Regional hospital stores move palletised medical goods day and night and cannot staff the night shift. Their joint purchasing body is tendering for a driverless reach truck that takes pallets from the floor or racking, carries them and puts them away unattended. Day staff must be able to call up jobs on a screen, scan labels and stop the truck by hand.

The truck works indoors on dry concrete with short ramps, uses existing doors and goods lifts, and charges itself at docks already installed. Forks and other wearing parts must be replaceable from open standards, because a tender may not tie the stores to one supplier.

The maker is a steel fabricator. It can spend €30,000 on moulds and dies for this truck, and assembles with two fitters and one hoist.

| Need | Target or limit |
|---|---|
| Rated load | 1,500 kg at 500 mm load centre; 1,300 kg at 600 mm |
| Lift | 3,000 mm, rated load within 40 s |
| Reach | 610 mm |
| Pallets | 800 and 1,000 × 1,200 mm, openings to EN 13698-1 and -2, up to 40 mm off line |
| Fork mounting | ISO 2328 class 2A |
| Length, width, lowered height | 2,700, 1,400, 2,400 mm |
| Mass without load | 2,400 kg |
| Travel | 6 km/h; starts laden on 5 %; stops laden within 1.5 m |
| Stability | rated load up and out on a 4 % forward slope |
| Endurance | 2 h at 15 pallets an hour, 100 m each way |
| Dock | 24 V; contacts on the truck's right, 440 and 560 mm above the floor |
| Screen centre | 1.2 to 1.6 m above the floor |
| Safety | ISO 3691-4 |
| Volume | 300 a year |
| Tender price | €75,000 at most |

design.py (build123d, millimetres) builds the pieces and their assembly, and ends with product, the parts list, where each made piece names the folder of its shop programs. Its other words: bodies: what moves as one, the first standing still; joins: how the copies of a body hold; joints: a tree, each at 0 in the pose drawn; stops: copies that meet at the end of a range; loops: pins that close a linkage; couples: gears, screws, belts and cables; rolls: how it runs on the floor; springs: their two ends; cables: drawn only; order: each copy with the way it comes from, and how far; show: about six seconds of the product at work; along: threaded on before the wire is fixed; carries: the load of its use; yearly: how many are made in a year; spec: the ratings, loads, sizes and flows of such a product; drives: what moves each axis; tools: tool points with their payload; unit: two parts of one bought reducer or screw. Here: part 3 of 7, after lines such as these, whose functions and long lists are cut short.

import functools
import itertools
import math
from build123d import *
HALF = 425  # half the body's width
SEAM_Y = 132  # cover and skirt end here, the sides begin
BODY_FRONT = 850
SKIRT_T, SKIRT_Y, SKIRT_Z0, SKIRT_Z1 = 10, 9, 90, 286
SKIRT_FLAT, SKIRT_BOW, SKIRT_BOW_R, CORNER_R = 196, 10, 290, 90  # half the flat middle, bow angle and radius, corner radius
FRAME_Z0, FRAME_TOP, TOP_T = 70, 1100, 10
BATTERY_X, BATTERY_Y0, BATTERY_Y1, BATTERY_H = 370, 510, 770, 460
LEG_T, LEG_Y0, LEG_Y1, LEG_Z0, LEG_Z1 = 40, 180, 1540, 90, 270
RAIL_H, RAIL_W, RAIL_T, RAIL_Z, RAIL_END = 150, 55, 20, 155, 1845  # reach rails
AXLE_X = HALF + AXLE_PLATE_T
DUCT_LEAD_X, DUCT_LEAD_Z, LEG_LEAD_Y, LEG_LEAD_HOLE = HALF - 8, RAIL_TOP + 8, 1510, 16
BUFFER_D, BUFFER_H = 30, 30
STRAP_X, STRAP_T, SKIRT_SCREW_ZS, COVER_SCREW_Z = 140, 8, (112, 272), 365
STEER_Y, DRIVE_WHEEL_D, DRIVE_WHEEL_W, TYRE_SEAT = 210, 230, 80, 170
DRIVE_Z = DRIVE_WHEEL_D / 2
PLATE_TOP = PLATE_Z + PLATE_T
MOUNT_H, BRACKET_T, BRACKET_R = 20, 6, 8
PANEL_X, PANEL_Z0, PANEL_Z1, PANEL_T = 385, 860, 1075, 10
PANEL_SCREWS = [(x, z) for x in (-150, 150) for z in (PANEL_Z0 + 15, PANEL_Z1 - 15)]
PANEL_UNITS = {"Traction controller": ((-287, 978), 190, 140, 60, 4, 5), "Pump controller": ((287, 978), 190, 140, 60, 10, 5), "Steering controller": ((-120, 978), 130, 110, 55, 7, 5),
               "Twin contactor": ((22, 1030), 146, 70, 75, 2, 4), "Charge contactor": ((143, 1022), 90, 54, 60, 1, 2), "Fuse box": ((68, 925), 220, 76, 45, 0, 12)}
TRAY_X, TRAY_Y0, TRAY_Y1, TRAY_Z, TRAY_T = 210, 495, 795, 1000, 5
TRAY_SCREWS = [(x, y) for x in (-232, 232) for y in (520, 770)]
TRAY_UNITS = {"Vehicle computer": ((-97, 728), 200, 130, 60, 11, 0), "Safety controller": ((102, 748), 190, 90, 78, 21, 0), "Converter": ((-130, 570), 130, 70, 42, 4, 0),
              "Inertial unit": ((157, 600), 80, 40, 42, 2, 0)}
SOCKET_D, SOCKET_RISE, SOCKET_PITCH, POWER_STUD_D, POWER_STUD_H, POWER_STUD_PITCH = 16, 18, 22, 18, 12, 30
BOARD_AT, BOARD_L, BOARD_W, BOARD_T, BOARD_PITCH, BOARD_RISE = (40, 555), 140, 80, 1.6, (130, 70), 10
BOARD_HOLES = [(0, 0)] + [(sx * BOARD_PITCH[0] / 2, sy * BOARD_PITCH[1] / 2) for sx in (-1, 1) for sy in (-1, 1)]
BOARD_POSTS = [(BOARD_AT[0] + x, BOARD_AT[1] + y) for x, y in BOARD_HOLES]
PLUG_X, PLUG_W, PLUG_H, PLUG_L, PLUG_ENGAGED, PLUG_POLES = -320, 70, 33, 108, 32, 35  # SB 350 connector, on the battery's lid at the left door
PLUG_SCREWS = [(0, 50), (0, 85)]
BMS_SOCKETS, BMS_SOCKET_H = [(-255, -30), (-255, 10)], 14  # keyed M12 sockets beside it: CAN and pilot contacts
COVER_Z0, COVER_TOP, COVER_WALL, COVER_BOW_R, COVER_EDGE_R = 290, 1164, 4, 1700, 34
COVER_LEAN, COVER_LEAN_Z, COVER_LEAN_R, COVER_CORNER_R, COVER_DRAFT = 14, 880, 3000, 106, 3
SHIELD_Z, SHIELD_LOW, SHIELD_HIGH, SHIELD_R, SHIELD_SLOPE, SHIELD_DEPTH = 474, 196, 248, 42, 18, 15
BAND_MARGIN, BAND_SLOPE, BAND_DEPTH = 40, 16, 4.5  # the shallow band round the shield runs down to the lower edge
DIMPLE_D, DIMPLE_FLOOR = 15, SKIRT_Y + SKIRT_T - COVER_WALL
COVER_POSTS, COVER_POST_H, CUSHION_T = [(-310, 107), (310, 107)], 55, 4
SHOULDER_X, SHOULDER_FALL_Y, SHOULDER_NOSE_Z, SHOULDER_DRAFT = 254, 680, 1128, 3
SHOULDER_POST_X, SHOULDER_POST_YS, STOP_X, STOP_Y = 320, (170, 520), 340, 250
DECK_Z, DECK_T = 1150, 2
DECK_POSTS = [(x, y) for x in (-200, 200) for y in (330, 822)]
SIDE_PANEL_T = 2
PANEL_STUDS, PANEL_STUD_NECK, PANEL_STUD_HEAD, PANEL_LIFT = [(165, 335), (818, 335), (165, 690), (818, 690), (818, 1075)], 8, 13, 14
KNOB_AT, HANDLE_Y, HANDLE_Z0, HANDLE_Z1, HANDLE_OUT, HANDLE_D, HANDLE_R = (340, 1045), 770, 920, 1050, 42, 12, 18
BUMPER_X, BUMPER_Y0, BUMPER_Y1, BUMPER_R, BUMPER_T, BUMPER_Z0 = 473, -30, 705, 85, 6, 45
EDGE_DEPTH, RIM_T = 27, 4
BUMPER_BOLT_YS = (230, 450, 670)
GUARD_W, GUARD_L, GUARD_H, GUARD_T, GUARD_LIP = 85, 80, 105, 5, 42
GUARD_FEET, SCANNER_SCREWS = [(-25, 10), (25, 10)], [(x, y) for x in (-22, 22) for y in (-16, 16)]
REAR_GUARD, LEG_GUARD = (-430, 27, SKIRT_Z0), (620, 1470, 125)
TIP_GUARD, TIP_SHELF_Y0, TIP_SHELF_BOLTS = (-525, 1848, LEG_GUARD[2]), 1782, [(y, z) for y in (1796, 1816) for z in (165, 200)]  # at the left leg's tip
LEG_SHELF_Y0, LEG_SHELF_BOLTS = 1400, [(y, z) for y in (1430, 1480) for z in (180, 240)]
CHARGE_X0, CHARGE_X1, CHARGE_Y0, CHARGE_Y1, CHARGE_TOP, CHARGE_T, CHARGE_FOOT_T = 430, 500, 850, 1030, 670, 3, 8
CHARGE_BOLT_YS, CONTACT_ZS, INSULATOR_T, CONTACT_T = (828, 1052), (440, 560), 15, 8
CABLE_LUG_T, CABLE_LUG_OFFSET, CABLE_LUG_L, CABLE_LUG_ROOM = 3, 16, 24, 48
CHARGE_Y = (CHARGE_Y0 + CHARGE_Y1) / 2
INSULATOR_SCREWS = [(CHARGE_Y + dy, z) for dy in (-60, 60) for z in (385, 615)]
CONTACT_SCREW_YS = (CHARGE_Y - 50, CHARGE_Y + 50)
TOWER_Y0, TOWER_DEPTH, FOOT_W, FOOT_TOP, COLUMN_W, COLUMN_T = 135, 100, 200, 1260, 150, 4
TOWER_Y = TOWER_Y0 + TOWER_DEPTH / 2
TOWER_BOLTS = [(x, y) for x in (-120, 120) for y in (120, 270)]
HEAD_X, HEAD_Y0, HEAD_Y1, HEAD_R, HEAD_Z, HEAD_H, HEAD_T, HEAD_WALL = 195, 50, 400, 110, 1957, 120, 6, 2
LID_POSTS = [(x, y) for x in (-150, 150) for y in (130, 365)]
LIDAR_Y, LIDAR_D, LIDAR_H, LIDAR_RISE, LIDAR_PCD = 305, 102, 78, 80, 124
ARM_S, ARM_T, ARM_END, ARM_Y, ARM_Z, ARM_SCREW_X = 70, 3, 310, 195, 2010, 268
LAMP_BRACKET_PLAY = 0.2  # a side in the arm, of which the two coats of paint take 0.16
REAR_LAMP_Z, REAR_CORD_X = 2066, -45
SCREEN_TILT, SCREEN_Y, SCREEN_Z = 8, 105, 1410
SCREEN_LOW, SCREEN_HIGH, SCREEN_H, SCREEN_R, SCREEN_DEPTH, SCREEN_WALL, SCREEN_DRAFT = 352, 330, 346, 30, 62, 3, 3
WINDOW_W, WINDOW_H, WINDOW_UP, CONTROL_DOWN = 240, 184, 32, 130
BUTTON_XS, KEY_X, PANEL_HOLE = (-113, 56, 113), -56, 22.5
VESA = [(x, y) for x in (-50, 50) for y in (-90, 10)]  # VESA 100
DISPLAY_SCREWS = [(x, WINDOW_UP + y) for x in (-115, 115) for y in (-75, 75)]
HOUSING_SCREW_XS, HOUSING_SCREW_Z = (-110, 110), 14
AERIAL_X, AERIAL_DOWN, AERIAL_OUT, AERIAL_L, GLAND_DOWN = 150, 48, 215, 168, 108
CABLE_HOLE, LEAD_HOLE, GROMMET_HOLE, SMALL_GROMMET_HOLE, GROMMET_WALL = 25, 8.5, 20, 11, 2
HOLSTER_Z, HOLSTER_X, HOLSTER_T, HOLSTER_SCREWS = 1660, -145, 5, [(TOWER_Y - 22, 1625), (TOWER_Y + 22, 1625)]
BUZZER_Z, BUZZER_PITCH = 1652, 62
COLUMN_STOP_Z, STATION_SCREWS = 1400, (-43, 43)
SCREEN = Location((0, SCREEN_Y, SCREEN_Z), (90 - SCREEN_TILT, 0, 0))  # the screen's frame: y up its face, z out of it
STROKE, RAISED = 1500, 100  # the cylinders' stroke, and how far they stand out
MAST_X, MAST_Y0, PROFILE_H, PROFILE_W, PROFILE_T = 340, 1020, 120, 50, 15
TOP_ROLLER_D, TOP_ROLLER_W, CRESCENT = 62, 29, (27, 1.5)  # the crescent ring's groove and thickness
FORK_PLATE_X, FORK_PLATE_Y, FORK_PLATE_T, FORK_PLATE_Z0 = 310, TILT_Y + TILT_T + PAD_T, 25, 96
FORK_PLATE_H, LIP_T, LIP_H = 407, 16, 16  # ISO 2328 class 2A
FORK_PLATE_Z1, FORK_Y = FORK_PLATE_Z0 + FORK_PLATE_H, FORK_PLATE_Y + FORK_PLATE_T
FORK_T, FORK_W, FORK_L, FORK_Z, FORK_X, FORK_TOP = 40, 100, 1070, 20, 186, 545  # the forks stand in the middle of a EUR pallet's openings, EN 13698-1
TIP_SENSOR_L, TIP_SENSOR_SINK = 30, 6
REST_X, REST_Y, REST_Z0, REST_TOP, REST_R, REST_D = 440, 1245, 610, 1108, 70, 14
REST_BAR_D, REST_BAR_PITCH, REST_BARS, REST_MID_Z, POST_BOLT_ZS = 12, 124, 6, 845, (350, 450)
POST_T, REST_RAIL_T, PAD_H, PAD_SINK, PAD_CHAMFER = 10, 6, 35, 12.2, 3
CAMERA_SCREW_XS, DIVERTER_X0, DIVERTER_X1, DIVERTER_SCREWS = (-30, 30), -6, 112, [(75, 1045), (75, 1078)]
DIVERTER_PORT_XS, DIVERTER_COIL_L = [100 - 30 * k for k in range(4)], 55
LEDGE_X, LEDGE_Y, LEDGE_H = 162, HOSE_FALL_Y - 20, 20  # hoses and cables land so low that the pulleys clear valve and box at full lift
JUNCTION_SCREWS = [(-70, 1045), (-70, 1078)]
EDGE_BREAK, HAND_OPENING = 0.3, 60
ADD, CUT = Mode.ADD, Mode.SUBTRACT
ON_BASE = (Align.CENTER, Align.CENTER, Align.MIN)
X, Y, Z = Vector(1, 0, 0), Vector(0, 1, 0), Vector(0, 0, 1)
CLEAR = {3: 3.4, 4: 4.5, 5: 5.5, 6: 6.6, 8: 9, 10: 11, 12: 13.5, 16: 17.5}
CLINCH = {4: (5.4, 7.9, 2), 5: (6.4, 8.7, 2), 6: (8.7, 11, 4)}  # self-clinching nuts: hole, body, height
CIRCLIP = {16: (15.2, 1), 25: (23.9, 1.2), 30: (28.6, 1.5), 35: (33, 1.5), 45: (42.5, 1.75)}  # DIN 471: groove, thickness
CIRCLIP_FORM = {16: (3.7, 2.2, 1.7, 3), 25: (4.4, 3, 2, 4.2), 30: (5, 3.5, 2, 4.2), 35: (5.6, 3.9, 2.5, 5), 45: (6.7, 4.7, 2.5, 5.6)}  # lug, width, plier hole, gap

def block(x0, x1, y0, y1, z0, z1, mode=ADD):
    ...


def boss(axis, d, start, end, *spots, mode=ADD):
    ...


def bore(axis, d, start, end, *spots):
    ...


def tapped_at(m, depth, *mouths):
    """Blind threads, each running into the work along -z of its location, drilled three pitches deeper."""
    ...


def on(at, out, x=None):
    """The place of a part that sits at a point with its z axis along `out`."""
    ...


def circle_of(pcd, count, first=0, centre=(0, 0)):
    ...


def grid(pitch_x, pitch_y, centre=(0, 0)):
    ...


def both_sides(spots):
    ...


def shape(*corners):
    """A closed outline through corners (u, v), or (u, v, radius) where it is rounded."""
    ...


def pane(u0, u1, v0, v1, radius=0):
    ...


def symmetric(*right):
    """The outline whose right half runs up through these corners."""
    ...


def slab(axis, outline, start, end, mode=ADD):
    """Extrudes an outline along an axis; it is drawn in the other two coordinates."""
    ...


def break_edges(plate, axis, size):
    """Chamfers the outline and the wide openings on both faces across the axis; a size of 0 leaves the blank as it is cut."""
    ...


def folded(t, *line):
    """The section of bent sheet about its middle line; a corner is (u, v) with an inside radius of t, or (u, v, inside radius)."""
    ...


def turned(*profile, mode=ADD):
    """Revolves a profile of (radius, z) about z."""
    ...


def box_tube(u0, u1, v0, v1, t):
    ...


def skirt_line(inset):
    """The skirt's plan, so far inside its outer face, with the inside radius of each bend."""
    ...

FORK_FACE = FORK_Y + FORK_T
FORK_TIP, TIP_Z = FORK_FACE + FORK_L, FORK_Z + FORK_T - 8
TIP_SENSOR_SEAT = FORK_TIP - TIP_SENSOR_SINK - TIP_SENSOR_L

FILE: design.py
def make_fork():
    """ISO 2328 class 2A, with a passage for the tip sensor's lead."""
    top, behind, lip = FORK_Z + FORK_T, FORK_Y - LIP_T - 19, FORK_Y - LIP_T - 0.5
    with BuildPart() as fork:
        slab("x", shape((FORK_Y, FORK_TOP), (FORK_Y, FORK_Z, 55), (FORK_TIP - 520, FORK_Z), (FORK_TIP, top - 16), (FORK_TIP, top), (FORK_FACE, top, 18), (FORK_FACE, FORK_TOP, 15)), -FORK_W / 2, FORK_W / 2)
        slab("z", symmetric((FORK_W / 2, behind), (FORK_W / 2, FORK_TIP - 90, 100), (FORK_W / 2 - 22, FORK_TIP, 12)), 0, FORK_TOP, Mode.INTERSECT)
        for edge, way, high in ((FORK_PLATE_Z1, 1, FORK_TOP - FORK_PLATE_Z1), (FORK_PLATE_Z0 - 0.5, -1, 20)):
            slab("x", shape((FORK_Y, edge), (FORK_Y, edge + way * high), (behind, edge + way * high, 8), (behind, edge - way * 14), (lip, edge - way * 14), (lip, edge)), -FORK_W / 2, FORK_W / 2)
        bore("z", 16, FORK_PLATE_Z1, FORK_TOP, (0, FORK_Y - LIP_T / 2))
        bore("z", CLEAR[16], FORK_TOP - 18, FORK_TOP, (0, FORK_Y - LIP_T / 2))
        bore("y", 6, FORK_Y, FORK_TIP, (0, TIP_Z))
        bore("y", 8, TIP_SENSOR_SEAT, FORK_TIP, (0, TIP_Z))
    return fork.part


def make_backrest_post():
    with BuildPart() as post:
        slab("x", pane(REST_Y - 20, REST_Y + 20, POST_BOLT_ZS[0] - 25, REST_Z0 - POST_T), 0, POST_T)
        bore("x", CLEAR[10], 0, POST_T, *[(FORK_PLATE_Y + FORK_PLATE_T / 2, z) for z in POST_BOLT_ZS])
    return post.part


REST_BAR_XS = [(k - (REST_BARS - 1) / 2) * REST_BAR_PITCH for k in range(REST_BARS)]


def make_backrest_sill(edge=EDGE_BREAK):
    with BuildPart() as sill:
        slab("z", pane(-REST_X - 14, REST_X + 14, -20, 20, 8), -POST_T, 0)
        bore("z", CLEAR[6], -POST_T, 0, *[(x, 0) for x in CAMERA_SCREW_XS])
        break_edges(sill, Axis.Z, edge)
    return sill.part


def bent_rod(d, radius, *line):
    with BuildPart() as rod:
        with BuildLine() as path:
            FilletPolyline(*line, radius=radius)
        with BuildSketch(Plane(line[0], z_dir=Vector(line[1]) - Vector(line[0]))):
            Circle(d / 2)
        sweep(path=path.line)
    return rod.part


REST_H = REST_TOP - REST_D / 2 - REST_Z0


def make_backrest_hoop():
    return bent_rod(REST_D, REST_R, (-REST_X, 0, 0), (-REST_X, 0, REST_H), (REST_X, 0, REST_H), (REST_X, 0, 0))


def make_backrest_bar():
    with BuildPart() as bar:
        boss("z", REST_BAR_D, 0, REST_H - REST_D / 2)
    return bar.part


def make_backrest_rail(edge=EDGE_BREAK):
    with BuildPart() as rail:
        slab("z", pane(REST_D / 2 - REST_X, REST_X - REST_D / 2, -11, 11), 0, REST_RAIL_T)
        bore("z", REST_BAR_D + 0.4, 0, REST_RAIL_T, *[(x, 0) for x in REST_BAR_XS])
        break_edges(rail, Axis.Z, edge)
    return rail.part


# ================================================================ Covers
CORNER_X = HALF - COVER_CORNER_R
CORNER_Y = COVER_BOW_R - math.sqrt((COVER_BOW_R - COVER_CORNER_R) ** 2 - CORNER_X**2)
BOW_ANGLE = math.degrees(math.asin(CORNER_X / (COVER_BOW_R - COVER_CORNER_R)))


def cover_top(depth):
    """The top rises from the edge toward the deck, which is its draft."""
    return COVER_TOP - (COVER_CORNER_R - depth) * math.tan(math.radians(COVER_DRAFT))


def cover_section(inset, foot, back):
    """Up the cover's middle and over its top."""
    edge = inset + COVER_LEAN
    return Plane.YZ * shape((inset, foot), (inset, COVER_LEAN_Z, COVER_LEAN_R - inset), (edge, cover_top(edge) - inset, COVER_EDGE_R - inset), (back, cover_top(back) - inset), (back, foot))


@functools.cache
def cover_blank(inset, past):
    """The plain cover: its elevation swung round the bow and the two corners."""
    bow, foot = Axis((0, COVER_BOW_R, 0), Z), COVER_Z0 - 3 * past
    with BuildPart() as body:
        revolve(cover_section(inset, foot, SEAM_Y + 20).rotate(bow, -BOW_ANGLE), bow, 2 * BOW_ANGLE)
        for side in (1, -1):
            revolve(cover_section(inset, foot, COVER_CORNER_R).rotate(bow, side * BOW_ANGLE), Axis((side * CORNER_X, CORNER_Y, 0), side * Z), 100 - BOW_ANGLE)
        split(bisect_by=Plane.XZ.offset(1 - SEAM_Y - past))
    return body.part


def recess_rim(depth, margin, foot):
    """The shield's outline on the bow, `margin` outside it and `depth` under the outer face; it begins at the height `foot`."""
    lean, eave = math.atan(COVER_LEAN / (COVER_TOP - COVER_LEAN_Z)), cover_top(COVER_LEAN + COVER_EDGE_R) - COVER_EDGE_R
    half = lambda z: SHIELD_LOW + (SHIELD_HIGH - SHIELD_LOW) * math.sin(math.pi / 2 * (z - SHIELD_Z) / (eave - SHIELD_Z))
    knee_x, knee_z, r = half(foot + SHIELD_R) - SHIELD_R, foot + SHIELD_R, SHIELD_R + margin
    face = [(knee_x * k / 6, knee_z - r) for k in range(7)] + [(knee_x + r * math.sin(a), knee_z - r * math.cos(a)) for a in (math.radians(14 * k) for k in range(1, 7))]
    face += [(half(z) + margin, z) for z in (knee_z + (eave - knee_z) * (1 - math.cos(math.pi * k / 16)) / 2 for k in range(2, 16))]
    rim = [(x, depth + max(z - COVER_LEAN_Z, 0) * math.tan(lean), z) for x, z in face]
    middle, r = COVER_LEAN + COVER_EDGE_R - 2, COVER_EDGE_R - depth
    rim += [(SHIELD_HIGH + margin, middle - r * math.cos(a), eave + r * math.sin(a)) for a in (math.radians(18 * k) for k in range(1, 6))]
    rim += [(SHIELD_HIGH + margin + run / 30, middle + run, cover_top(middle + run) - depth) for run in (12, 30, 55, 95)]
    right = [Vector(x, COVER_BOW_R - math.sqrt((COVER_BOW_R - y) ** 2 - x * x), z) for x, y, z in rim]
    return [Vector(-p.X, p.Y, p.Z) for p in right[:0:-1]] + right


def recess(inset, past, upper, lower, margin, width, foot):
    """What a recess takes from the cover between two depths: a layer, parted along its sloping edge."""
    slope, over = width / (lower - upper), (lower - upper) / 4
    margin += inset * math.tan(math.atan(1 / slope) / 2)
    rims = [recess_rim(inset + upper - over, margin + slope * over, foot), recess_rim(inset + lower + over, margin - width - slope * over, foot)]
    steps = list(itertools.accumulate([(b - a).length for a, b in zip(rims[0], rims[0][1:])], initial=0))
    edge = Face.make_surface_from_curves(*[Edge.make_spline(rim, parameters=steps) for rim in rims])
    layer = (cover_blank(inset + upper, past) - cover_blank(inset + lower, past)).solid()
    return next(s for half in layer.split(edge, keep=Keep.BOTH) for s in half.solids() if s.is_inside((0, inset + (upper + lower) / 2, SHIELD_Z + 100)))


@functools.cache
def cover_body(inset, past=0):
    """All that lies within the cover's skin, `inset` under its outer face; it may run on `past` the trim line."""
    with BuildPart() as body:
        add(cover_blank(inset, past))
        add(recess(inset, past, 0, BAND_DEPTH, BAND_MARGIN, BAND_SLOPE, COVER_Z0 - 2 * SHIELD_R), mode=CUT)
        add(recess(inset, past, BAND_DEPTH, SHIELD_DEPTH, 0, SHIELD_SLOPE, SHIELD_Z), mode=CUT)
        floor = DIMPLE_D / 2 + inset / 3
        with Locations(*[(side * STRAP_X, DIMPLE_FLOOR + inset, COVER_SCREW_Z) for side in (1, -1)]):
            Cone(floor, floor + 16, 12, rotation=(90, 0, 0), align=ON_BASE, mode=CUT)
    return body.part


def make_rear_cover():
    with BuildPart() as cover:
        add(cover_body(0))
        add(cover_body(COVER_WALL), mode=CUT)
        bore("y", 7, 0, 30, (-STRAP_X, COVER_SCREW_Z), (STRAP_X, COVER_SCREW_Z))
        bore("z", 7, COVER_TOP - 10, COVER_TOP + 5, *COVER_POSTS)
    return cover.part


def shoulder_body(inset, side, past=0):
    """The red shoulder along one side of the deck: it carries on the cover's edge and falls toward the mast."""
    top, low, rear, draft = COVER_TOP - inset, FRAME_TOP - 60, SEAM_Y + 1 - 2 * past, math.tan(math.radians(SHOULDER_DRAFT))
    wall = lambda x, way: Plane((side * (x + way * inset), 0, FRAME_TOP), z_dir=(side * way, 0, -draft))
    fall = (COVER_TOP - SHOULDER_NOSE_Z) / (BODY_FRONT - SHOULDER_FALL_Y)
    upper_edges = lambda plane: [e for e in body.edges() if abs(plane.to_local_coords(e @ 0.5).Z) < 1e-3 and min((e @ 0).Z, (e @ 1).Z) > low + 1]
    with BuildPart() as body:
        knee, front = SHOULDER_FALL_Y - inset * fall / 2, BODY_FRONT + 20
        slab("x", shape((rear, low), (front, low), (front, top - fall * (front - knee)), (knee, top, 900 - inset), (rear, top)), side * (SHOULDER_X - 10), side * (HALF + 10))
        nose = Plane((0, BODY_FRONT - inset, FRAME_TOP), z_dir=(0, -1, -draft))
        for plane, radius in ((wall(HALF, -1), COVER_EDGE_R), (wall(SHOULDER_X, 1), 14), (nose, 12)):
            split(bisect_by=plane)
            fillet(upper_edges(plane), radius - inset)
        split(bisect_by=Plane.XY.offset(FRAME_TOP + 1 - past))
    return body.part


def make_shoulder(side):
    with BuildPart() as shoulder:
        add(shoulder_body(0, side))
        add(shoulder_body(COVER_WALL, side), mode=CUT)
        bore("z", PANEL_HOLE, FRAME_TOP, COVER_TOP, (side * STOP_X, STOP_Y))
        bore("z", 7, FRAME_TOP, COVER_TOP, *[(side * SHOULDER_POST_X, y) for y in SHOULDER_POST_YS])
    return shoulder.part


def make_right_shoulder():
    return make_shoulder(1)


def make_left_shoulder():
    return make_shoulder(-1)


CORD_AT = (-225, 200)  # the hand scanner's cord enters the deck here

def make_deck():
    middle, front = DECK_Z + DECK_T / 2, BODY_FRONT - DECK_T / 2
    with BuildPart() as deck:
        slab("x", folded(DECK_T, (SEAM_Y + 1, middle), (front, middle), (front, FRAME_TOP + 1)), 1 - SHOULDER_X, SHOULDER_X - 1)
        slab("z", pane(-FOOT_W / 2 - 2, FOOT_W / 2 + 2, SEAM_Y - 20, TOWER_Y0 + TOWER_DEPTH + 2, 8), DECK_Z, DECK_Z + DECK_T, CUT)
        bore("z", CLEAR[6], DECK_Z, DECK_Z + DECK_T, *DECK_POSTS)
        bore("z", GROMMET_HOLE, DECK_Z, DECK_Z + DECK_T, CORD_AT)
    return deck.part


def make_side_panel(edge=EDGE_BREAK):
    """Hangs by keyholes on its studs; with the star knob out, it lifts off by its handle."""
    neck = PANEL_STUD_NECK / 2 + 0.5
    with BuildPart() as panel:
        slab("x", pane(SEAM_Y + 2, BODY_FRONT - 2, COVER_Z0, FRAME_TOP - 2, 12), 0, SIDE_PANEL_T)
        for y, z in PANEL_STUDS:
            slab("x", pane(y - neck, y + neck, z - PANEL_LIFT, z + PANEL_STUD_NECK / 2, 3), 0, SIDE_PANEL_T, CUT)
            bore("x", PANEL_STUD_HEAD + 2, 0, SIDE_PANEL_T, (y, z - PANEL_LIFT))
        bore("x", CLEAR[8], 0, SIDE_PANEL_T, KNOB_AT)
        break_edges(panel, Axis.X, edge)
    return panel.part


def make_panel_handle():
    return bent_rod(HANDLE_D, HANDLE_R, (0, 0, HANDLE_Z0), (HANDLE_OUT, 0, HANDLE_Z0), (HANDLE_OUT, 0, HANDLE_Z1), (0, 0, HANDLE_Z1))


def make_star_knob(length=14):
    with BuildPart() as knob:
        turned((0, -length), (4, -length), (4, 0), (9, 0), (9, 12), (25, 18), (25, 32, 5), (0, 32))
        bore("z", 14, 12, 32, *circle_of(56, 6))
    return knob.part


# ================================================================ Bumper, scanner guards, charging box
GUARD_PLACES = [Location(REAR_GUARD, (0, 0, -45)), Location(LEG_GUARD, (0, 0, 135)), Location(TIP_GUARD, (0, 0, 225))]  # a guard looks along its -y
SCANNER_LEAD_X = 58
SCANNER_LEAD_AT = tuple((GUARD_PLACES[0] * Pos(SCANNER_LEAD_X, 0)).position)[:2]


def guard_feet(place):
    return [tuple((place * Pos(*spot)).position)[:2] for spot in GUARD_FEET]


def make_bumper_plate(edge=EDGE_BREAK):
    inner = [(x, y, CORNER_R - SKIRT_T if abs(x) > SKIRT_FLAT else SKIRT_BOW_R) for x, y, _ in skirt_line(SKIRT_T)[1:-1]]
    inside = HALF - SKIRT_T
    with BuildPart() as plate:
        slab("z", shape((HALF + 1, BUMPER_Y1), (BUMPER_X, BUMPER_Y1), (BUMPER_X, BUMPER_Y0, BUMPER_R), (-BUMPER_X, BUMPER_Y0, BUMPER_R), (-BUMPER_X, BUMPER_Y1), (-HALF - 1, BUMPER_Y1),
                        (-HALF - 1, LEG_Y0), (-inside, SEAM_Y + 10), *inner, (inside, SEAM_Y + 10), (HALF + 1, LEG_Y0)), 0, BUMPER_T)
        bore("z", CLEAR[8], 0, BUMPER_T, *both_sides([(HALF + LEG_T / 2, y) for y in BUMPER_BOLT_YS]))
        bore("z", CLEAR[5], 0, BUMPER_T, *guard_feet(GUARD_PLACES[0]))
        bore("z", SMALL_GROMMET_HOLE, 0, BUMPER_T, SCANNER_LEAD_AT)
        break_edges(plate, Axis.Z, edge)
    return plate.part


def make_bumper_rim(edge=EDGE_BREAK):
    x, y, r = BUMPER_X - RIM_T / 2, BUMPER_Y0 + RIM_T / 2, BUMPER_R - RIM_T
    with BuildPart() as rim:
        slab("z", folded(RIM_T, (-x, BUMPER_Y1), (-x, y, r), (x, y, r), (x, BUMPER_Y1)), BUMPER_Z0, SKIRT_Z0 - BUMPER_T)
        break_edges(rim, Axis.Z, edge)
    return rim.part


def make_safety_edge():
    x = BUMPER_X
    with BuildPart() as edge:
        with BuildLine() as path:
            FilletPolyline((x, BUMPER_Y1), (x, BUMPER_Y0), (-x, BUMPER_Y0), (-x, BUMPER_Y1), radius=BUMPER_R)
        section = shape((x, BUMPER_Z0), (x + EDGE_DEPTH, BUMPER_Z0, 18), (x + EDGE_DEPTH, SKIRT_Z0, 18), (x, SKIRT_Z0))
        sweep(Plane.XZ.offset(-BUMPER_Y1) * section, path=path.line)
    return edge.part


def make_scanner_guard():
    t, front, back = GUARD_T, (GUARD_T - GUARD_L) / 2, (GUARD_L - GUARD_T) / 2
    with BuildPart() as guard:
        slab("x", folded(t, (-GUARD_L / 2 + 12, t / 2), (back, t / 2), (back, GUARD_H - t / 2), (front - 3, GUARD_H - t / 2), (front - 3, GUARD_H - GUARD_LIP)), -GUARD_W / 2, GUARD_W / 2)
        bore("z", 5, 0, t, *GUARD_FEET)
        bore("z", CLEAR[5], GUARD_H - t, GUARD_H, *SCANNER_SCREWS)
    return guard.part


def make_safety_scanner():
    """Hangs under the guard's roof, its window below the lip."""
    top = GUARD_H - GUARD_T
    with BuildPart() as scanner:
        slab("z", pane(-36, 36, -32, 30, 8), top - 45, top)
        turned((0, 16), (22, 16, 3), (30, top - 45), (0, top - 45))
        bore("z", 5, top - 10, top, *SCANNER_SCREWS)
    return scanner.part


LEG_SHELF_X = HALF + LEG_T


def make_leg_shelf():
    t, z = BRACKET_T, LEG_GUARD[2]
    with BuildPart() as shelf:
        slab("y", folded(t, (LEG_SHELF_X + t / 2, LEG_Z1 - 10), (LEG_SHELF_X + t / 2, z - t / 2, BRACKET_R), (680, z - t / 2)), LEG_SHELF_Y0, LEG_SHELF_Y0 + 125)
        slab("z", shape((LEG_SHELF_X - 5, LEG_SHELF_Y0), (625, LEG_SHELF_Y0, 20), (680, LEG_GUARD[1] - 10, 20), (640, LEG_SHELF_Y0 + 125, 20), (LEG_SHELF_X - 5, LEG_SHELF_Y0 + 125)), 0, LEG_Z1, Mode.INTERSECT)
        bore("x", CLEAR[8], LEG_SHELF_X, LEG_SHELF_X + t, *LEG_SHELF_BOLTS)
        bore("x", SMALL_GROMMET_HOLE, LEG_SHELF_X, LEG_SHELF_X + t, (LEG_LEAD_Y, DUCT_LEAD_Z))
        bore("z", CLEAR[5], z - t, z, *guard_feet(GUARD_PLACES[1]))
    return shelf.part


def make_leg_shelf_rib():
    x, z = LEG_SHELF_X + BRACKET_T, LEG_GUARD[2]
    with BuildPart() as rib:
        slab("y", shape((x + 10, z), (590, z), (590, z + 85, 8), (x, z + 100), (x, z + 10)), 0, BRACKET_T)
    return rib.part


def make_tip_shelf():
    """Holds a scanner ahead of the left load wheel, from where it sees across the lane under the forks."""
    t, (x, y, z), flange_end = BRACKET_T, TIP_GUARD, RAIL_END - 15
    with BuildPart() as shelf:
        slab("y", folded(t, (-AXLE_X - t / 2, 218), (-AXLE_X - t / 2, z - t / 2, BRACKET_R), (x - 60, z - t / 2)), TIP_SHELF_Y0, y + 50)
        slab("z", shape((5 - AXLE_X, TIP_SHELF_Y0), (x - 55, TIP_SHELF_Y0, 20), (x - 55, y + 50, 45), (x + 35, y + 50, 20), (x + 35, flange_end, 6), (5 - AXLE_X, flange_end)), 0, LEG_Z1, Mode.INTERSECT)
        bore("x", CLEAR[8], -AXLE_X - t, -AXLE_X, *TIP_SHELF_BOLTS)
        bore("z", CLEAR[5], z - t, z, *guard_feet(GUARD_PLACES[2]))
    return shelf.part


CHARGE_Z = LEG_Z1 + CHARGE_FOOT_T


def make_charge_box():
    t = CHARGE_T
    with BuildPart() as box:
        slab("z", folded(t, (CHARGE_X0, CHARGE_Y0 + t / 2), (CHARGE_X1 - t / 2, CHARGE_Y0 + t / 2), (CHARGE_X1 - t / 2, CHARGE_Y1 - t / 2), (CHARGE_X0, CHARGE_Y1 - t / 2)), CHARGE_Z, CHARGE_TOP - t)
        bore("x", CLINCH[5][0], CHARGE_X1 - t, CHARGE_X1, *INSULATOR_SCREWS)
        bore("x", CABLE_LUG_ROOM + 10, CHARGE_X1 - t, CHARGE_X1, *[(CHARGE_Y, z) for z in CONTACT_ZS])
    return box.part


def make_charge_box_foot():
    with BuildPart() as foot:
        slab("z", pane(CHARGE_X0, CHARGE_X1 + 6, CHARGE_BOLT_YS[0] - 15, CHARGE_BOLT_YS[1] + 15, 6), 0, CHARGE_FOOT_T)
        bore("z", CLEAR[8], 0, CHARGE_FOOT_T, *[(HALF + LEG_T / 2, y) for y in CHARGE_BOLT_YS])
    return foot.part


def make_charge_box_top():
    with BuildPart() as top:
        slab("z", pane(CHARGE_X0, CHARGE_X1 + INSULATOR_T + CONTACT_T, CHARGE_Y0, CHARGE_Y1, 5), 0, CHARGE_T)
    return top.part


def make_contact_insulator():
    with BuildPart() as plate:
        slab("x", pane(CHARGE_Y0 + 8, CHARGE_Y1 - 8, CHARGE_Z + 60, CHARGE_TOP - 10, 6), 0, INSULATOR_T)
        bore("x", CLEAR[5], 0, INSULATOR_T, *INSULATOR_SCREWS)
        bore("x", 5, 0, INSULATOR_T, *[(y, z) for y in CONTACT_SCREW_YS for z in CONTACT_ZS])
        bore("x", CABLE_LUG_ROOM, 0, INSULATOR_T, *[(CHARGE_Y, z) for z in CONTACT_ZS])
    return plate.part


def make_charging_contact():
    with BuildPart() as contact:
        slab("x", pane(CHARGE_Y - 70, CHARGE_Y + 70, -30, 30, 8), 0, CONTACT_T)
        with Locations(*[on((CONTACT_T, y, 0), X) for y in CONTACT_SCREW_YS]):
            CounterSinkHole(CLEAR[5] / 2, PAD_SINK / 2, CONTACT_T, 90)
        bore("x", 8, 0, CONTACT_T, (CHARGE_Y, 0))  # for the cable lug's screw
    return contact.part


def make_cable_lug():
    with BuildPart() as lug:
        slab("z", pane(-9, CABLE_LUG_OFFSET + 7, -8.5, 8.5, 8), 0, CABLE_LUG_T)
        boss("z", 13, CABLE_LUG_T, CABLE_LUG_L, (CABLE_LUG_OFFSET, 0))
        bore("z", 8.4, 0, CABLE_LUG_T)
    return lug.part


# ================================================================ Tower: one weldment from flange to arms
FLANGE_T, FOOT_T, UNDER_DECK, FOOT_HOLE_XS = 10, 5, 1130, (-35, 0, 35)


def make_tower_flange():
    with BuildPart() as flange:
        slab("z", pane(-140, 140, TOWER_BOLTS[0][1] - 20, TOWER_BOLTS[1][1] + 20, 10), 0, FLANGE_T)
        bore("z", CLEAR[10], 0, FLANGE_T, *TOWER_BOLTS)
    return flange.part


def make_tower_foot():
    with BuildPart() as foot:
        slab("z", box_tube(-FOOT_W / 2, FOOT_W / 2, -TOWER_DEPTH / 2, TOWER_DEPTH / 2, FOOT_T), FRAME_TOP + FLANGE_T, FOOT_TOP)
        bore("y", CABLE_HOLE, TOWER_DEPTH / 2 - FOOT_T, TOWER_DEPTH / 2, *[(x, UNDER_DECK) for x in FOOT_HOLE_XS])
    return foot.part


def make_foot_cap():
    with BuildPart() as cap:
        slab("z", pane(-FOOT_W / 2, FOOT_W / 2, -TOWER_DEPTH / 2, TOWER_DEPTH / 2, 2 * FOOT_T), 0, FOOT_T)
        slab("z", pane(-60, 60, -35, 35, 20), 0, FOOT_T, CUT)
    return cap.part


SCREEN_CABLE_Z = 1365


def make_tower_column():
    x, y, t = COLUMN_W / 2, TOWER_DEPTH / 2, COLUMN_T
    with BuildPart() as column:
        slab("z", box_tube(-x, x, -y, y, t), FOOT_TOP + FOOT_T, HEAD_Z)
        bore("y", CABLE_HOLE, -y, t - y, (0, SCREEN_CABLE_Z))
        bore("y", 4, y - t, y, *[(0, COLUMN_STOP_Z + dz) for dz in STATION_SCREWS])
        bore("y", LEAD_HOLE, y - t, y, (0, COLUMN_STOP_Z))
        bore("x", 4, -x, t - x, *[(v - TOWER_Y, z) for v, z in HOLSTER_SCREWS])
        bore("x", 4, x - t, x, (0, BUZZER_Z - BUZZER_PITCH / 2), (0, BUZZER_Z + BUZZER_PITCH / 2))
        bore("x", LEAD_HOLE, x - t, x, (0, BUZZER_Z))
    return column.part


def head_plan(inset):
    return symmetric((HEAD_X - inset, HEAD_Y0 + inset, HEAD_R - inset), (HEAD_X - inset, HEAD_Y1 - inset))


def make_head_floor(edge=EDGE_BREAK):
    with BuildPart() as floor:
        slab("z", head_plan(0), 0, HEAD_T)
        slab("z", pane(-55, 55, TOWER_Y - 30, TOWER_Y + 30, 20), 0, HEAD_T, CUT)
        bore("z", 5, 0, HEAD_T, *LID_POSTS, *circle_of(LIDAR_PCD, 3, 90, (0, LIDAR_Y)))
        break_edges(floor, Axis.Z, edge)
    return floor.part


WALL_Z0, WALL_Z1 = HEAD_Z + HEAD_T, HEAD_Z + HEAD_T + HEAD_H


def make_head_wall():
    t = HEAD_WALL
    x, y, r = HEAD_X - t / 2, HEAD_Y0 + t / 2, HEAD_R - t
    with BuildPart() as wall:
        slab("z", folded(t, (-x, HEAD_Y1), (-x, y, r), (x, y, r), (x, HEAD_Y1)), WALL_Z0, WALL_Z1)
        bore("x", GROMMET_HOLE, -HEAD_X, HEAD_X, (ARM_Y, ARM_Z))
        bore("y", CLEAR[8], HEAD_Y0, HEAD_Y0 + t, (0, REAR_LAMP_Z))
        bore("y", LEAD_HOLE, HEAD_Y0, HEAD_Y0 + t, (REAR_CORD_X, REAR_LAMP_Z))
    return wall.part


def make_head_front():
    with BuildPart() as plate:
        slab("y", pane(HEAD_WALL - HEAD_X, HEAD_X - HEAD_WALL, WALL_Z0, WALL_Z1), 0, HEAD_WALL)
    return plate.part


def make_head_rib():
    """Stands behind an arm's side, between floor and wall."""
    x = HEAD_X - HEAD_WALL
    with BuildPart() as rib:
        slab("y", shape((x - 35, WALL_Z0), (x, WALL_Z0), (x, WALL_Z1 - 15), (x - 15, WALL_Z1 - 15, 5)), -ARM_T / 2, ARM_T / 2)
    return rib.part


def make_head_lid(edge=EDGE_BREAK):
    with BuildPart() as lid:
        slab("z", head_plan(0), 0, HEAD_WALL)
        bore("z", LIDAR_D + 2, 0, HEAD_WALL, (0, LIDAR_Y))
        bore("z", CLEAR[5], 0, HEAD_WALL, *LID_POSTS)
        break_edges(lid, Axis.Z, edge)
    return lid.part


LAMP_CORD_X = ARM_END - 18


def make_head_arm():
    s = ARM_S / 2
    with BuildPart() as arm:
        slab("x", box_tube(-s, s, -s, s, ARM_T), HEAD_X, ARM_END)
        bore("y", CLEAR[6], -s, s, (ARM_SCREW_X, 0))
        bore("z", LEAD_HOLE, 0, s, (LAMP_CORD_X, 0))
    return arm.part


def make_lamp_bracket():
    t, s = ARM_T, ARM_S / 2 - ARM_T - LAMP_BRACKET_PLAY
    with BuildPart() as bracket:
        slab("z", folded(t, (ARM_SCREW_X - 14, t / 2 - s), (ARM_END - t / 2, t / 2 - s), (ARM_END - t / 2, s - t / 2), (ARM_SCREW_X - 14, s - t / 2)), -28, 28)
        bore("y", CLINCH[6][0], -s, s, (ARM_SCREW_X, 0))
        bore("x", CLEAR[8], ARM_END - t, ARM_END)
    return bracket.part


LAMP_HEAD = Location((0, 0, 52), (135, 0, 0))  # on its knuckle, looking out and down


def make_spot_lamp():
    with BuildPart() as lamp:
        boss("z", 8, -14, 0)
        boss("z", 22, 0, 8)
        block(-7, 7, -10, 10, 8, 45)
        add(LAMP_HEAD * turned((0, 26), (18, 26, 6), (27, 5, 10), (27, -24), (23, -24), (23, -21), (0, -21), mode=Mode.PRIVATE))
    return lamp.part


def make_lamp_lens():
    with BuildPart() as lens:
        add(LAMP_HEAD * turned((0, -21), (23, -21), (23, -24, 1), (0, -24), mode=Mode.PRIVATE))
    return lens.part


def make_lidar():
    with BuildPart() as lidar:
        turned((0, 0), (LIDAR_D / 2, 0), (LIDAR_D / 2, 44), (LIDAR_D / 2 - 3, 44), (LIDAR_D / 2 - 3, LIDAR_H - 6), (LIDAR_D / 2, LIDAR_H - 6), (LIDAR_D / 2, LIDAR_H, 4), (0, LIDAR_H))
        boss("z", LIDAR_PCD + 14, 0, 5)
        bore("z", CLEAR[5], 0, 5, *circle_of(LIDAR_PCD, 3, 90))
    return lidar.part


# The screen's pieces are drawn in its own frame, from the rim of the housing.
def housing_outline(inset):
    taper = (SCREEN_LOW - SCREEN_HIGH) / 2 / SCREEN_H * inset
    r = SCREEN_R - inset
    return symmetric((SCREEN_LOW / 2 - inset - taper, inset - SCREEN_H / 2, r), (SCREEN_HIGH / 2 - inset + taper, SCREEN_H / 2 - inset, r))


def housing_body(inset, past=0):
    depth, draft = SCREEN_DEPTH - inset, math.tan(math.radians(SCREEN_DRAFT))
    with BuildPart() as body:
        loft([Pos(0, 0, z) * housing_outline(inset + z * draft) for z in (-past, depth)], ruled=True)
        fillet(body.faces().sort_by(Axis.Z)[-1].edges(), 12 - inset)
    return body.part


def housing_screw_places(inset=0):
    """On the top and bottom walls, square to them."""
    draft = math.radians(SCREEN_DRAFT)
    y = SCREEN_H / 2 - HOUSING_SCREW_Z * math.tan(draft)
    return [on((x, way * y, HOUSING_SCREW_Z), (0, way * math.cos(draft), math.sin(draft))) * Pos(0, 0, -inset) for way in (1, -1) for x in HOUSING_SCREW_XS]


def make_screen_housing():
    with BuildPart() as housing:
        add(housing_body(0))
        add(housing_body(SCREEN_WALL), mode=CUT)
        slab("z", pane(-WINDOW_W / 2, WINDOW_W / 2, WINDOW_UP - WINDOW_H / 2, WINDOW_UP + WINDOW_H / 2, 4), 0, SCREEN_DEPTH, CUT)
        bore("z", PANEL_HOLE, 0, SCREEN_DEPTH, *[(x, -CONTROL_DOWN) for x in (KEY_X, *BUTTON_XS)])
        with Locations(*housing_screw_places()):
            Cylinder(CLEAR[4] / 2, 12, mode=CUT)
    return housing.part


BACK_PLATE_T, RIB_T = 2, 12


def make_screen_back():
    t, draft = BACK_PLATE_T, math.radians(SCREEN_DRAFT)
    flange = lambda way, z: (way * (SCREEN_H / 2 - SCREEN_WALL - (t / 2 + 0.05) / math.cos(draft) - z * math.tan(draft)), z)
    low, high = SCREEN_LOW / 2 - 5, SCREEN_HIGH / 2 - 4
    with BuildPart() as back:
        slab("x", folded(t, flange(-1, 24), flange(-1, t / 2), flange(1, t / 2), flange(1, 24)), -low, low)
        slab("z", symmetric((135, -SCREEN_H / 2), (135, 12 - SCREEN_H / 2), (low, SCREEN_R - SCREEN_H / 2, 10), (high, SCREEN_H / 2 - SCREEN_R, 10), (130, SCREEN_H / 2 - 12), (130, SCREEN_H / 2)), 0, 30, Mode.INTERSECT)
        bore("z", CLEAR[5], 0, t, *VESA)
        bore("z", CLEAR[4], 0, t, *DISPLAY_SCREWS)
        bore("z", CLEAR[8], 0, t, (-AERIAL_X, -AERIAL_DOWN), (AERIAL_X, -AERIAL_DOWN))
        bore("z", 12.5, 0, t, (-AERIAL_X, -GLAND_DOWN), (AERIAL_X, -GLAND_DOWN))
        bore("z", 30, 0, t, (0, SCREEN_CABLE_Z - SCREEN_Z))
        with Locations(*housing_screw_places(SCREEN_WALL)):
            Cylinder(CLINCH[4][0] / 2, 8, mode=CUT)
    return back.part


def make_screen_rib():
    ends = [(SCREEN * Pos(0, y, 0)).position for y in (VESA[0][1] - 18, VESA[1][1] + 18)]
    with BuildPart() as rib:
        slab("x", shape((ends[0].Y, ends[0].Z), (TOWER_Y0, ends[0].Z), (TOWER_Y0, ends[1].Z), (ends[1].Y, ends[1].Z)), -RIB_T / 2, RIB_T / 2)
        tapped_at(5, 12, *[SCREEN * Pos(0, y, 0) for _, y in VESA[:2]])
    return rib.part


def make_display():
    front = SCREEN_DEPTH - SCREEN_WALL - 0.5
    with BuildPart() as display:
        slab("z", pane(-138, 138, WINDOW_UP - 104, WINDOW_UP + 104, 6), 22, front)
        boss("z", 12, BACK_PLATE_T, 22, *DISPLAY_SCREWS)
        bore("z", 4, BACK_PLATE_T, 14, *DISPLAY_SCREWS)
    return display.part


def make_display_glass():
    with BuildPart() as glass:
        slab("z", pane(1 - WINDOW_W / 2, WINDOW_W / 2 - 1, WINDOW_UP + 1 - WINDOW_H / 2, WINDOW_UP - 1 + WINDOW_H / 2, 3), SCREEN_DEPTH - SCREEN_WALL - 0.5, SCREEN_DEPTH - 1)
    return glass.part


def make_aerial():
    """A rod aerial on an elbow: its stud points along +z, the rod along +y."""
    out = AERIAL_OUT - AERIAL_X
    with BuildPart() as aerial:
        boss("z", 8, 0, 12)
        boss("z", 16, -22, 0)
        boss("x", 9, 0, out, (0, -14))
        add(on((out, -7, -14), Y) * turned((0, 0), (6, 0), (6, 40), (4.5, AERIAL_L, 3), (0, AERIAL_L), mode=Mode.PRIVATE))
    return aerial.part


def make_screen_socket():
    """An elbow socket for the hand scanner and the service lead."""
    with BuildPart() as socket:
        boss("z", 12, 0, 12)
        boss("z", 20, -40, 0)
        boss("x", 18, 0, 55, (0, -30))
    return socket.part


def make_holster():
    t, x = HOLSTER_T, -COLUMN_W / 2
    with BuildPart() as holster:
        slab("y", folded(t, (x - t / 2, HOLSTER_Z - 50), (x - t / 2, HOLSTER_Z - t / 2), (HOLSTER_X - 38, HOLSTER_Z - t / 2)), TOWER_Y - 38, TOWER_Y + 38)
        slab("z", pane(HOLSTER_X - 19, HOLSTER_X + 19, TOWER_Y - 16, TOWER_Y + 16, 8), HOLSTER_Z - t, HOLSTER_Z, CUT)
        bore("x", CLEAR[4], x - t, x, *HOLSTER_SCREWS)
    return holster.part


def make_hand_scanner_head():
    with BuildPart() as head:
        slab("y", shape((-35, 0, 6), (48, 0, 20), (50, 92, 28), (-52, 82, 6)), -32, 32)
        fillet(head.faces().filter_by(Axis.Y).edges(), 5)
    return head.part


def make_hand_scanner_grip():
    with BuildPart() as grip:
        slab("z", pane(-18, 18, -15, 15, 9), -105, 0)
    return grip.part


# ================================================================ Electrics
def unit_screws(centre, length, width):
    return grid(length - 14, width - 14, centre)


def in_rows(count, room, pitch):
    """So many places (x, row) in rows of equal length, of which the last may be shorter."""
    across = math.ceil(count / math.ceil(count / (room // pitch))) if count else 0
    return [((k % across - (across - 1) / 2) * pitch, k // across) for k in range(count)]


def socket_spots(length, count):
    return [(x, SOCKET_RISE + tier * SOCKET_PITCH) for x, tier in in_rows(count, length - 36, SOCKET_PITCH)]


def stud_spots(length, count):
    spots = in_rows(count, length - 26, POWER_STUD_PITCH)
    return [(x, 3 + (tier - spots[-1][1] / 2) * POWER_STUD_PITCH) for x, tier in spots]


def make_unit(length, width, height, sockets, studs):
    """A cased electrical unit on a base flange: a keyed socket toward -y for each lead, and a booted M8 stud on top for each power cable."""
    with BuildPart() as unit:
        slab("z", pane(-length / 2, length / 2, -width / 2, width / 2, 4), 0, 5)
        slab("z", pane(15 - length / 2, length / 2 - 15, 8 - width / 2, width / 2 - 2, 5), 5, height)
        if sockets:
            boss("y", SOCKET_D, -width / 2, 8 - width / 2, *socket_spots(length, sockets))
        if studs:
            boss("z", POWER_STUD_D, height, height + POWER_STUD_H, *stud_spots(length, studs))
        bore("z", CLEAR[5], 0, 5, *unit_screws((0, 0), length, width))
    return unit.part


def make_controller_plate():
    with BuildPart() as plate:
        slab("y", pane(-PANEL_X, PANEL_X, PANEL_Z0, PANEL_Z1, 8), 0, PANEL_T)
        bore("y", CLEAR[8], 0, PANEL_T, *PANEL_SCREWS)
        for centre, length, width, *_ in PANEL_UNITS.values():
            bore("y", 5, 0, PANEL_T, *unit_screws(centre, length, width))
    return plate.part


def make_electronics_tray():
    t = TRAY_T
    x, low, high = TRAY_X - t / 2, TRAY_Z - t / 2, FRAME_TOP + t / 2
    with BuildPart() as tray:
        slab("y", folded(t, (-245, high), (-x, high), (-x, low), (x, low), (x, high), (245, high)), TRAY_Y0, TRAY_Y1)
        bore("z", CLEAR[6], FRAME_TOP, FRAME_TOP + t, *TRAY_SCREWS)
        for centre, length, width, *_ in TRAY_UNITS.values():
            bore("z", 5, TRAY_Z - t, TRAY_Z, *unit_screws(centre, length, width))
        bore("z", 3, TRAY_Z - t, TRAY_Z, *BOARD_POSTS)
    return tray.part


def make_distribution_board():
    with BuildPart() as board:
        slab("z", pane(-BOARD_L / 2, BOARD_L / 2, -BOARD_W / 2, BOARD_W / 2), 0, BOARD_T)
        bore("z", 3.2, 0, BOARD_T, *BOARD_HOLES)
    return board.part


CELLS_Z = 85  # the tray's floor is so thick: it brings the pack to a lead battery's weight


def make_battery_tray():
    """Its rounded corners lead it in between the guides."""
    half = (BATTERY_Y1 - BATTERY_Y0) / 2
    with BuildPart() as tray:
        slab("z", pane(-BATTERY_X, BATTERY_X, -half, half, 15), 0, BATTERY_H)
        slab("z", pane(5 - BATTERY_X, BATTERY_X - 5, 5 - half, half - 5, 10), CELLS_Z, BATTERY_H, CUT)
        slab("z", folded(8, (-BATTERY_X, -70), (-BATTERY_X - 38, -70), (-BATTERY_X - 38, 70), (-BATTERY_X, 70)), BATTERY_H - 120, BATTERY_H - 95)  # handle
        for side in (1, -1):
            for x in (-200, 200):  # lifting eyes
                slab("y", pane(x - 25, x + 25, BATTERY_H - 20, BATTERY_H + 45, 15), side * (half - 5), side * half)
        bore("y", 25, -half, half, (-200, BATTERY_H + 20), (200, BATTERY_H + 20))
    return tray.part


LID_THREADS = [(PLUG_X + x, y) for x, y in PLUG_SCREWS]


def make_battery_cells():
    """The sealed module of cells and their management, with its lid."""
    half = (BATTERY_Y1 - BATTERY_Y0) / 2 - 6
    with BuildPart() as cells:
        slab("z", pane(6 - BATTERY_X, BATTERY_X - 6, -half, half, 9), CELLS_Z, BATTERY_H)
        block(PLUG_X - PLUG_W / 2, PLUG_X + PLUG_W / 2, PLUG_L, half, BATTERY_H, BATTERY_H + PLUG_H)  # covers the links from the poles to the socket
        boss("z", SOCKET_D, BATTERY_H, BATTERY_H + BMS_SOCKET_H, *BMS_SOCKETS)
        bore("z", 6, BATTERY_H - 15, BATTERY_H, *LID_THREADS)
    return cells.part


def make_battery_socket():
    with BuildPart() as socket:
        slab("y", pane(-PLUG_W / 2, PLUG_W / 2, 0, PLUG_H, 3), 0, PLUG_L)
        block(4 - PLUG_W / 2, PLUG_W / 2 - 4, 0, PLUG_ENGAGED, 4, PLUG_H - 4, CUT)
        bore("z", CLEAR[6], 0, PLUG_H, *PLUG_SCREWS)
    return socket.part


def make_battery_plug():
    """The truck's half, pulled by its handle."""
    rear = PLUG_ENGAGED - PLUG_L
    with BuildPart() as plug:
        slab("y", pane(-PLUG_W / 2, PLUG_W / 2, 0, PLUG_H, 3), rear, 0)
        block(4 - PLUG_W / 2, PLUG_W / 2 - 4, 0, PLUG_ENGAGED, 4, PLUG_H - 4)
        slab("x", folded(6, (rear + 3, PLUG_H), (rear + 3, PLUG_H + 32), (-3, PLUG_H + 32), (-3, PLUG_H)), -10, 10)
    return plug.part


def wire_sensor_screws(centre=(0, 0)):
    return [(centre[0] + dx, centre[1]) for dx in (-32, 32)]


def make_wire_sensor(height):
    with BuildPart() as sensor:
        slab("z", pane(-40, 40, -24, 24, 5), 0, 5)
        slab("z", pane(-24, 24, -24, 24, 8), 5, height)
        bore("z", CLEAR[5], 0, 5, *wire_sensor_screws())
    return sensor.part


def make_diverter_valve():
    with BuildPart() as valve:
        block(DIVERTER_X0, DIVERTER_X1, MAST_Y0 + 12, MAST_Y0 + 82, 0, 45)
        block(DIVERTER_X1, LEDGE_X, LEDGE_Y, MAST_Y0 + 82, 0, LEDGE_H)  # carries the two inlets
        boss("x", 36, DIVERTER_X0 - DIVERTER_COIL_L, DIVERTER_X0, (MAST_Y0 + 47, 24))
        bore("z", CLEAR[6], 0, 45, *DIVERTER_SCREWS)
    return valve.part


def make_junction_box():
    with BuildPart() as box:
        slab("z", pane(-LEDGE_X, -58, MAST_Y0 + 12, MAST_Y0 + 72, 5), 0, 5)
        slab("z", pane(-LEDGE_X, -85, LEDGE_Y, MAST_Y0 + 72, 5), 5, LEDGE_H)
        bore("z", CLEAR[5], 0, 5, *JUNCTION_SCREWS)
    return box.part


def make_pallet_camera():
    with BuildPart() as camera:
        slab("y", pane(-59, 59, -75, 0, 10), -45, 45)
        slab("y", pane(-45, 45, -60, -20, 8), 42, 45, CUT)
        bore("z", 6, -12, 0, *[(x, 0) for x in CAMERA_SCREW_XS])
    return camera.part


def make_buzzer():
    with BuildPart() as buzzer:
        slab("z", pane(-30, 30, -39, 39, 8), 0, 4)
        slab("z", pane(-30, 30, -25, 25, 8), 4, 20)
        bore("z", CLEAR[4], 0, 4, (0, -BUZZER_PITCH / 2), (0, BUZZER_PITCH / 2))
    return buzzer.part


def make_stud_sensor(d, length, across, head):
    with BuildPart() as sensor:
        boss("z", d, -length, 0)
        chamfer(sensor.edges().sort_by(Axis.Z)[0], 0.5)
        with BuildSketch():
            RegularPolygon(across / 2, 6, major_radius=False)
        extrude(amount=head)
    return sensor.part


def make_tip_sensor():
    """A plain threaded barrel, screwed in below the fork's tip by the slot across its rim."""
    with BuildPart() as sensor:
        turned((0, -TIP_SENSOR_L), (3.5, -TIP_SENSOR_L), (4, 0.5 - TIP_SENSOR_L), (4, 0), (2.5, 0), (2.5, -2), (0, -2))
        block(-4, 4, -0.6, 0.6, -1.5, 0, CUT)
    return sensor.part


def make_switch_body(collar_h):
    """A 22 mm panel switch, its panel's face at z = 0."""
    with BuildPart() as body:
        turned((0, -47), (9.5, -47), (9.5, -14), (11, -14), (11, 0), (14.75, 0), (14.75, collar_h, 1.2), (0, collar_h))
    return body.part


def make_stop_station():
    with BuildPart() as box:
        slab("z", pane(-34, 34, -50, 50, 8), 0, 4)
        slab("z", pane(-34, 34, -34, 34, 8), 4, 55)
        boss("z", 29.5, 55, 66)
        bore("z", CLEAR[4], 0, 4, *[(0, y) for y in STATION_SCREWS])
    return box.part


def make_stop_head():
    with BuildPart() as head:
        turned((0, 11), (9, 11), (9, 20), (20, 20, 1.5), (20, 39, 9), (0, 39))
    return head.part


def make_button_cap():
    with BuildPart() as cap:
        turned((0, 9), (10.5, 9), (10.5, 12, 2), (0, 12))
    return cap.part


def make_key_switch():
    with BuildPart() as switch:
        add(make_switch_body(11))
        boss("z", 19, 11, 14)
        slab("x", pane(-12, 12, 13, 38, 6), -1.5, 1.5)
    return switch.part


# ================================================================ Standard parts
HEADS = {"ISO4762": {3: 5.5, 4: 7, 5: 8.5, 6: 10, 8: 13, 10: 16, 12: 18, 16: 24}, "ISO7380": {4: 7.6, 5: 9.5, 6: 10.5, 8: 14}, "ISO10642": {5: 11.2}, "ISO4026": {8: 8}}
KEYS = {3: 2.5, 4: 3, 5: 4, 6: 5, 8: 6, 10: 8, 12: 10, 16: 14}
WASHERS = {6: (6.4, 12, 1.6), 8: (8.4, 16, 1.6), 10: (10.5, 20, 2.5), 12: (13, 24, 2.5)}
WASHER_T = WASHERS[6][2]
NUTS = {8: (13, 6.8), 10: (16, 8.4), 12: (18, 10.8), 16: (24, 14.8)}
STANDOFFS = {3: (5.5, 5), 5: (8, 6), 6: (10, 8)}  # across flats, stud


def make_screw(standard, m, length):
    r, head, lead = m / 2, HEADS[standard][m] / 2, min(0.12 * m, 0.6)
    shank = [(0, -length), (r - lead, -length), (r, lead - length)]
    crown = {"ISO4762": [(r, 0), (head, 0), (head, 0.9 * m), (head - 0.09 * m, m), (0, m)],
             "ISO7380": [(r, 0), (head, 0), (head, 0.15 * m), (0.8 * head, 0.36 * m), (0.42 * head, 0.55 * m), (0, 0.55 * m)],
             "ISO10642": [(r, r - head), (head, 0), (0, 0)], "ISO4026": [(r, 0), (0, 0)]}[standard]
    with BuildPart() as screw:
        turned(*shank, *crown)
        with BuildSketch(Plane.XY.offset(crown[-1][1])):
            RegularPolygon(KEYS[m] / 2 * {"ISO4762": 1, "ISO4026": 0.67}.get(standard, 0.8), 6, major_radius=False)
        extrude(amount=-m * (0.55 if standard == "ISO4762" else 0.35), mode=CUT)
    return screw.part


def make_nut(m, across, height):
    with BuildPart() as nut:
        with BuildSketch():
            RegularPolygon(across / 2, 6, major_radius=False)
            Circle(m / 2, mode=CUT)
        extrude(amount=height)
    return nut.part


def make_clinch_nut(m):
    hole, body, height = CLINCH[m]
    with BuildPart() as nut:
        turned((m / 2, -0.9), (hole / 2, -0.9), (hole / 2, 0), (body / 2, 0), (body / 2, height), (m / 2, height))
    return nut.part

def make_thrust_screw(m, length):
    """Its socket lies at z = 0, its flat point at the other end."""
    r = m / 2
    with BuildPart() as screw:
        turned((0, -length), (r - 2, -length), (r, 2 - length), (r, -1), (r - 1, 0), (0, 0))
        with BuildSketch():
            RegularPolygon(r / 2, 6, major_radius=False)
        extrude(amount=-0.6 * m, mode=CUT)
    return screw.part


def make_dowel(d, length):
    r = d / 2 + 0.006  # m6
    with BuildPart() as dowel:
        turned((0, -length / 2), (r - 0.8, -length / 2), (r, 2.5 - length / 2), (r, length / 2 - 1), (r - 1, length / 2), (0, length / 2))
    return dowel.part


def make_shoulder_screw(m, thread_l, neck, neck_l, head, head_h):
    """Its shoulder seats at z = 0."""
    top = neck_l + head_h
    with BuildPart() as screw:
        turned((0, -thread_l), (m / 2 - 0.6, -thread_l), (m / 2, 0.6 - thread_l), (m / 2, 0), (neck / 2, 0), (neck / 2, neck_l), (head / 2, neck_l), (head / 2, top, 1), (0, top))
        with BuildSketch(Plane.XY.offset(top)):
            RegularPolygon((KEYS[m] - 1) / 2, 6, major_radius=False)
        extrude(amount=-0.6 * head_h, mode=CUT)
    return screw.part


def make_grease_nipple():
    with BuildPart() as nipple:
        add(make_stud_sensor(6, 5.5, 7, 3))
        turned((0, 3), (2.2, 3), (2.2, 6), (3.25, 7.5), (2, 10), (0, 10))
    return nipple.part


def make_standoff(m, height):
    across, stud_length = STANDOFFS[m]
    with BuildPart() as post:
        with BuildSketch():
            RegularPolygon(across / 2, 6, major_radius=False)
        extrude(amount=height)
        boss("z", m, -stud_length, 0)
        bore("z", m, height - min(2.5 * m, height - 2), height)
    return post.part


def make_ring(inside, outside, width):
    with BuildPart() as ring:
        turned((inside / 2, 0), (outside / 2, 0), (outside / 2, width), (inside / 2, width))
    return ring.part


def make_bearing_ring(inside, outside, width, outer):
    race = inside + min(0.26 * (outside - inside), 10)
    track, seat, edge = ((race + 0.1) / 2, outside / 2, outside / 2 - 1) if outer else (race / 2, inside / 2, inside / 2 + 1)
    with BuildPart() as ring:
        turned((track, 0), (edge, 0), (seat, 1), (seat, width - 1), (edge, width), (track, width))
    return ring.part


def make_circlip(d):
    (root, t), (lug, width, hole, gap) = CIRCLIP[d], CIRCLIP_FORM[d]
    inner, across = root / 2, gap / 2 + hole
    with BuildPart() as clip:
        with BuildSketch() as flat:
            with Locations((0, 0.2 * width)):
                Circle(inner + 0.8 * width)
            with Locations((-across, -0.6 * inner), (across, -0.6 * inner)):
                Rectangle(2 * hole, inner + lug, align=(Align.CENTER, Align.MAX))
            Circle(inner + lug, mode=Mode.INTERSECT)
            Circle(inner, mode=CUT)
            Rectangle(gap, inner + 2 * lug, align=(Align.CENTER, Align.MAX), mode=CUT)
            fillet(flat.vertices(), 0.15 * width)
            down = math.sqrt((inner + lug - hole) ** 2 - across**2)
            with Locations((-across, -down), (across, -down)):
                Circle(hole / 2, mode=CUT)
        extrude(amount=t)
    return clip.part


def make_crescent_ring():
    """Open toward -x."""
    root, t = CRESCENT
    with BuildPart() as ring:
        add(make_ring(root, root + 7, t))
        block(-root, 0, 0.7 - root / 2, root / 2 - 0.7, 0, t, CUT)
        block(-root, -8, -root, root, 0, t, CUT)
    return ring.part


def make_grommet(hole, wall):
    r, t = hole / 2, GROMMET_WALL
    with BuildPart() as grommet:
        turned((r - t, -t), (r - 0.5, -t), (r + 0.8, 0), (r, 0), (r, wall), (r + 3, wall), (r + 3, wall + t, 1), (r - t, wall + t))
    return grommet.part


def make_rubber_buffer(height, stud, tapped_top):
    with BuildPart() as buffer:
        turned((0, -stud), (4, -stud), (4, 0), (BUFFER_D / 2, 0), (BUFFER_D / 2, height, 1), (0, height))
        if tapped_top:
            bore("z", 8, height - 10, height)
    return buffer.part


# ================================================================ Places
MAST_UP, FORKS_UP = Pos(0, 0, RAISED), Pos(0, 0, 2 * RAISED)
SIDES = (1, -1)
OVER, ROUND = Rot(0, 180, 0), Rot(0, 0, 180)
STEER = Pos(0, STEER_Y, 0)
DRIVE_AXLE = on((0, STEER_Y, DRIVE_Z), X)
TRACTION = STEER * Pos(0, 0, PLATE_TOP)
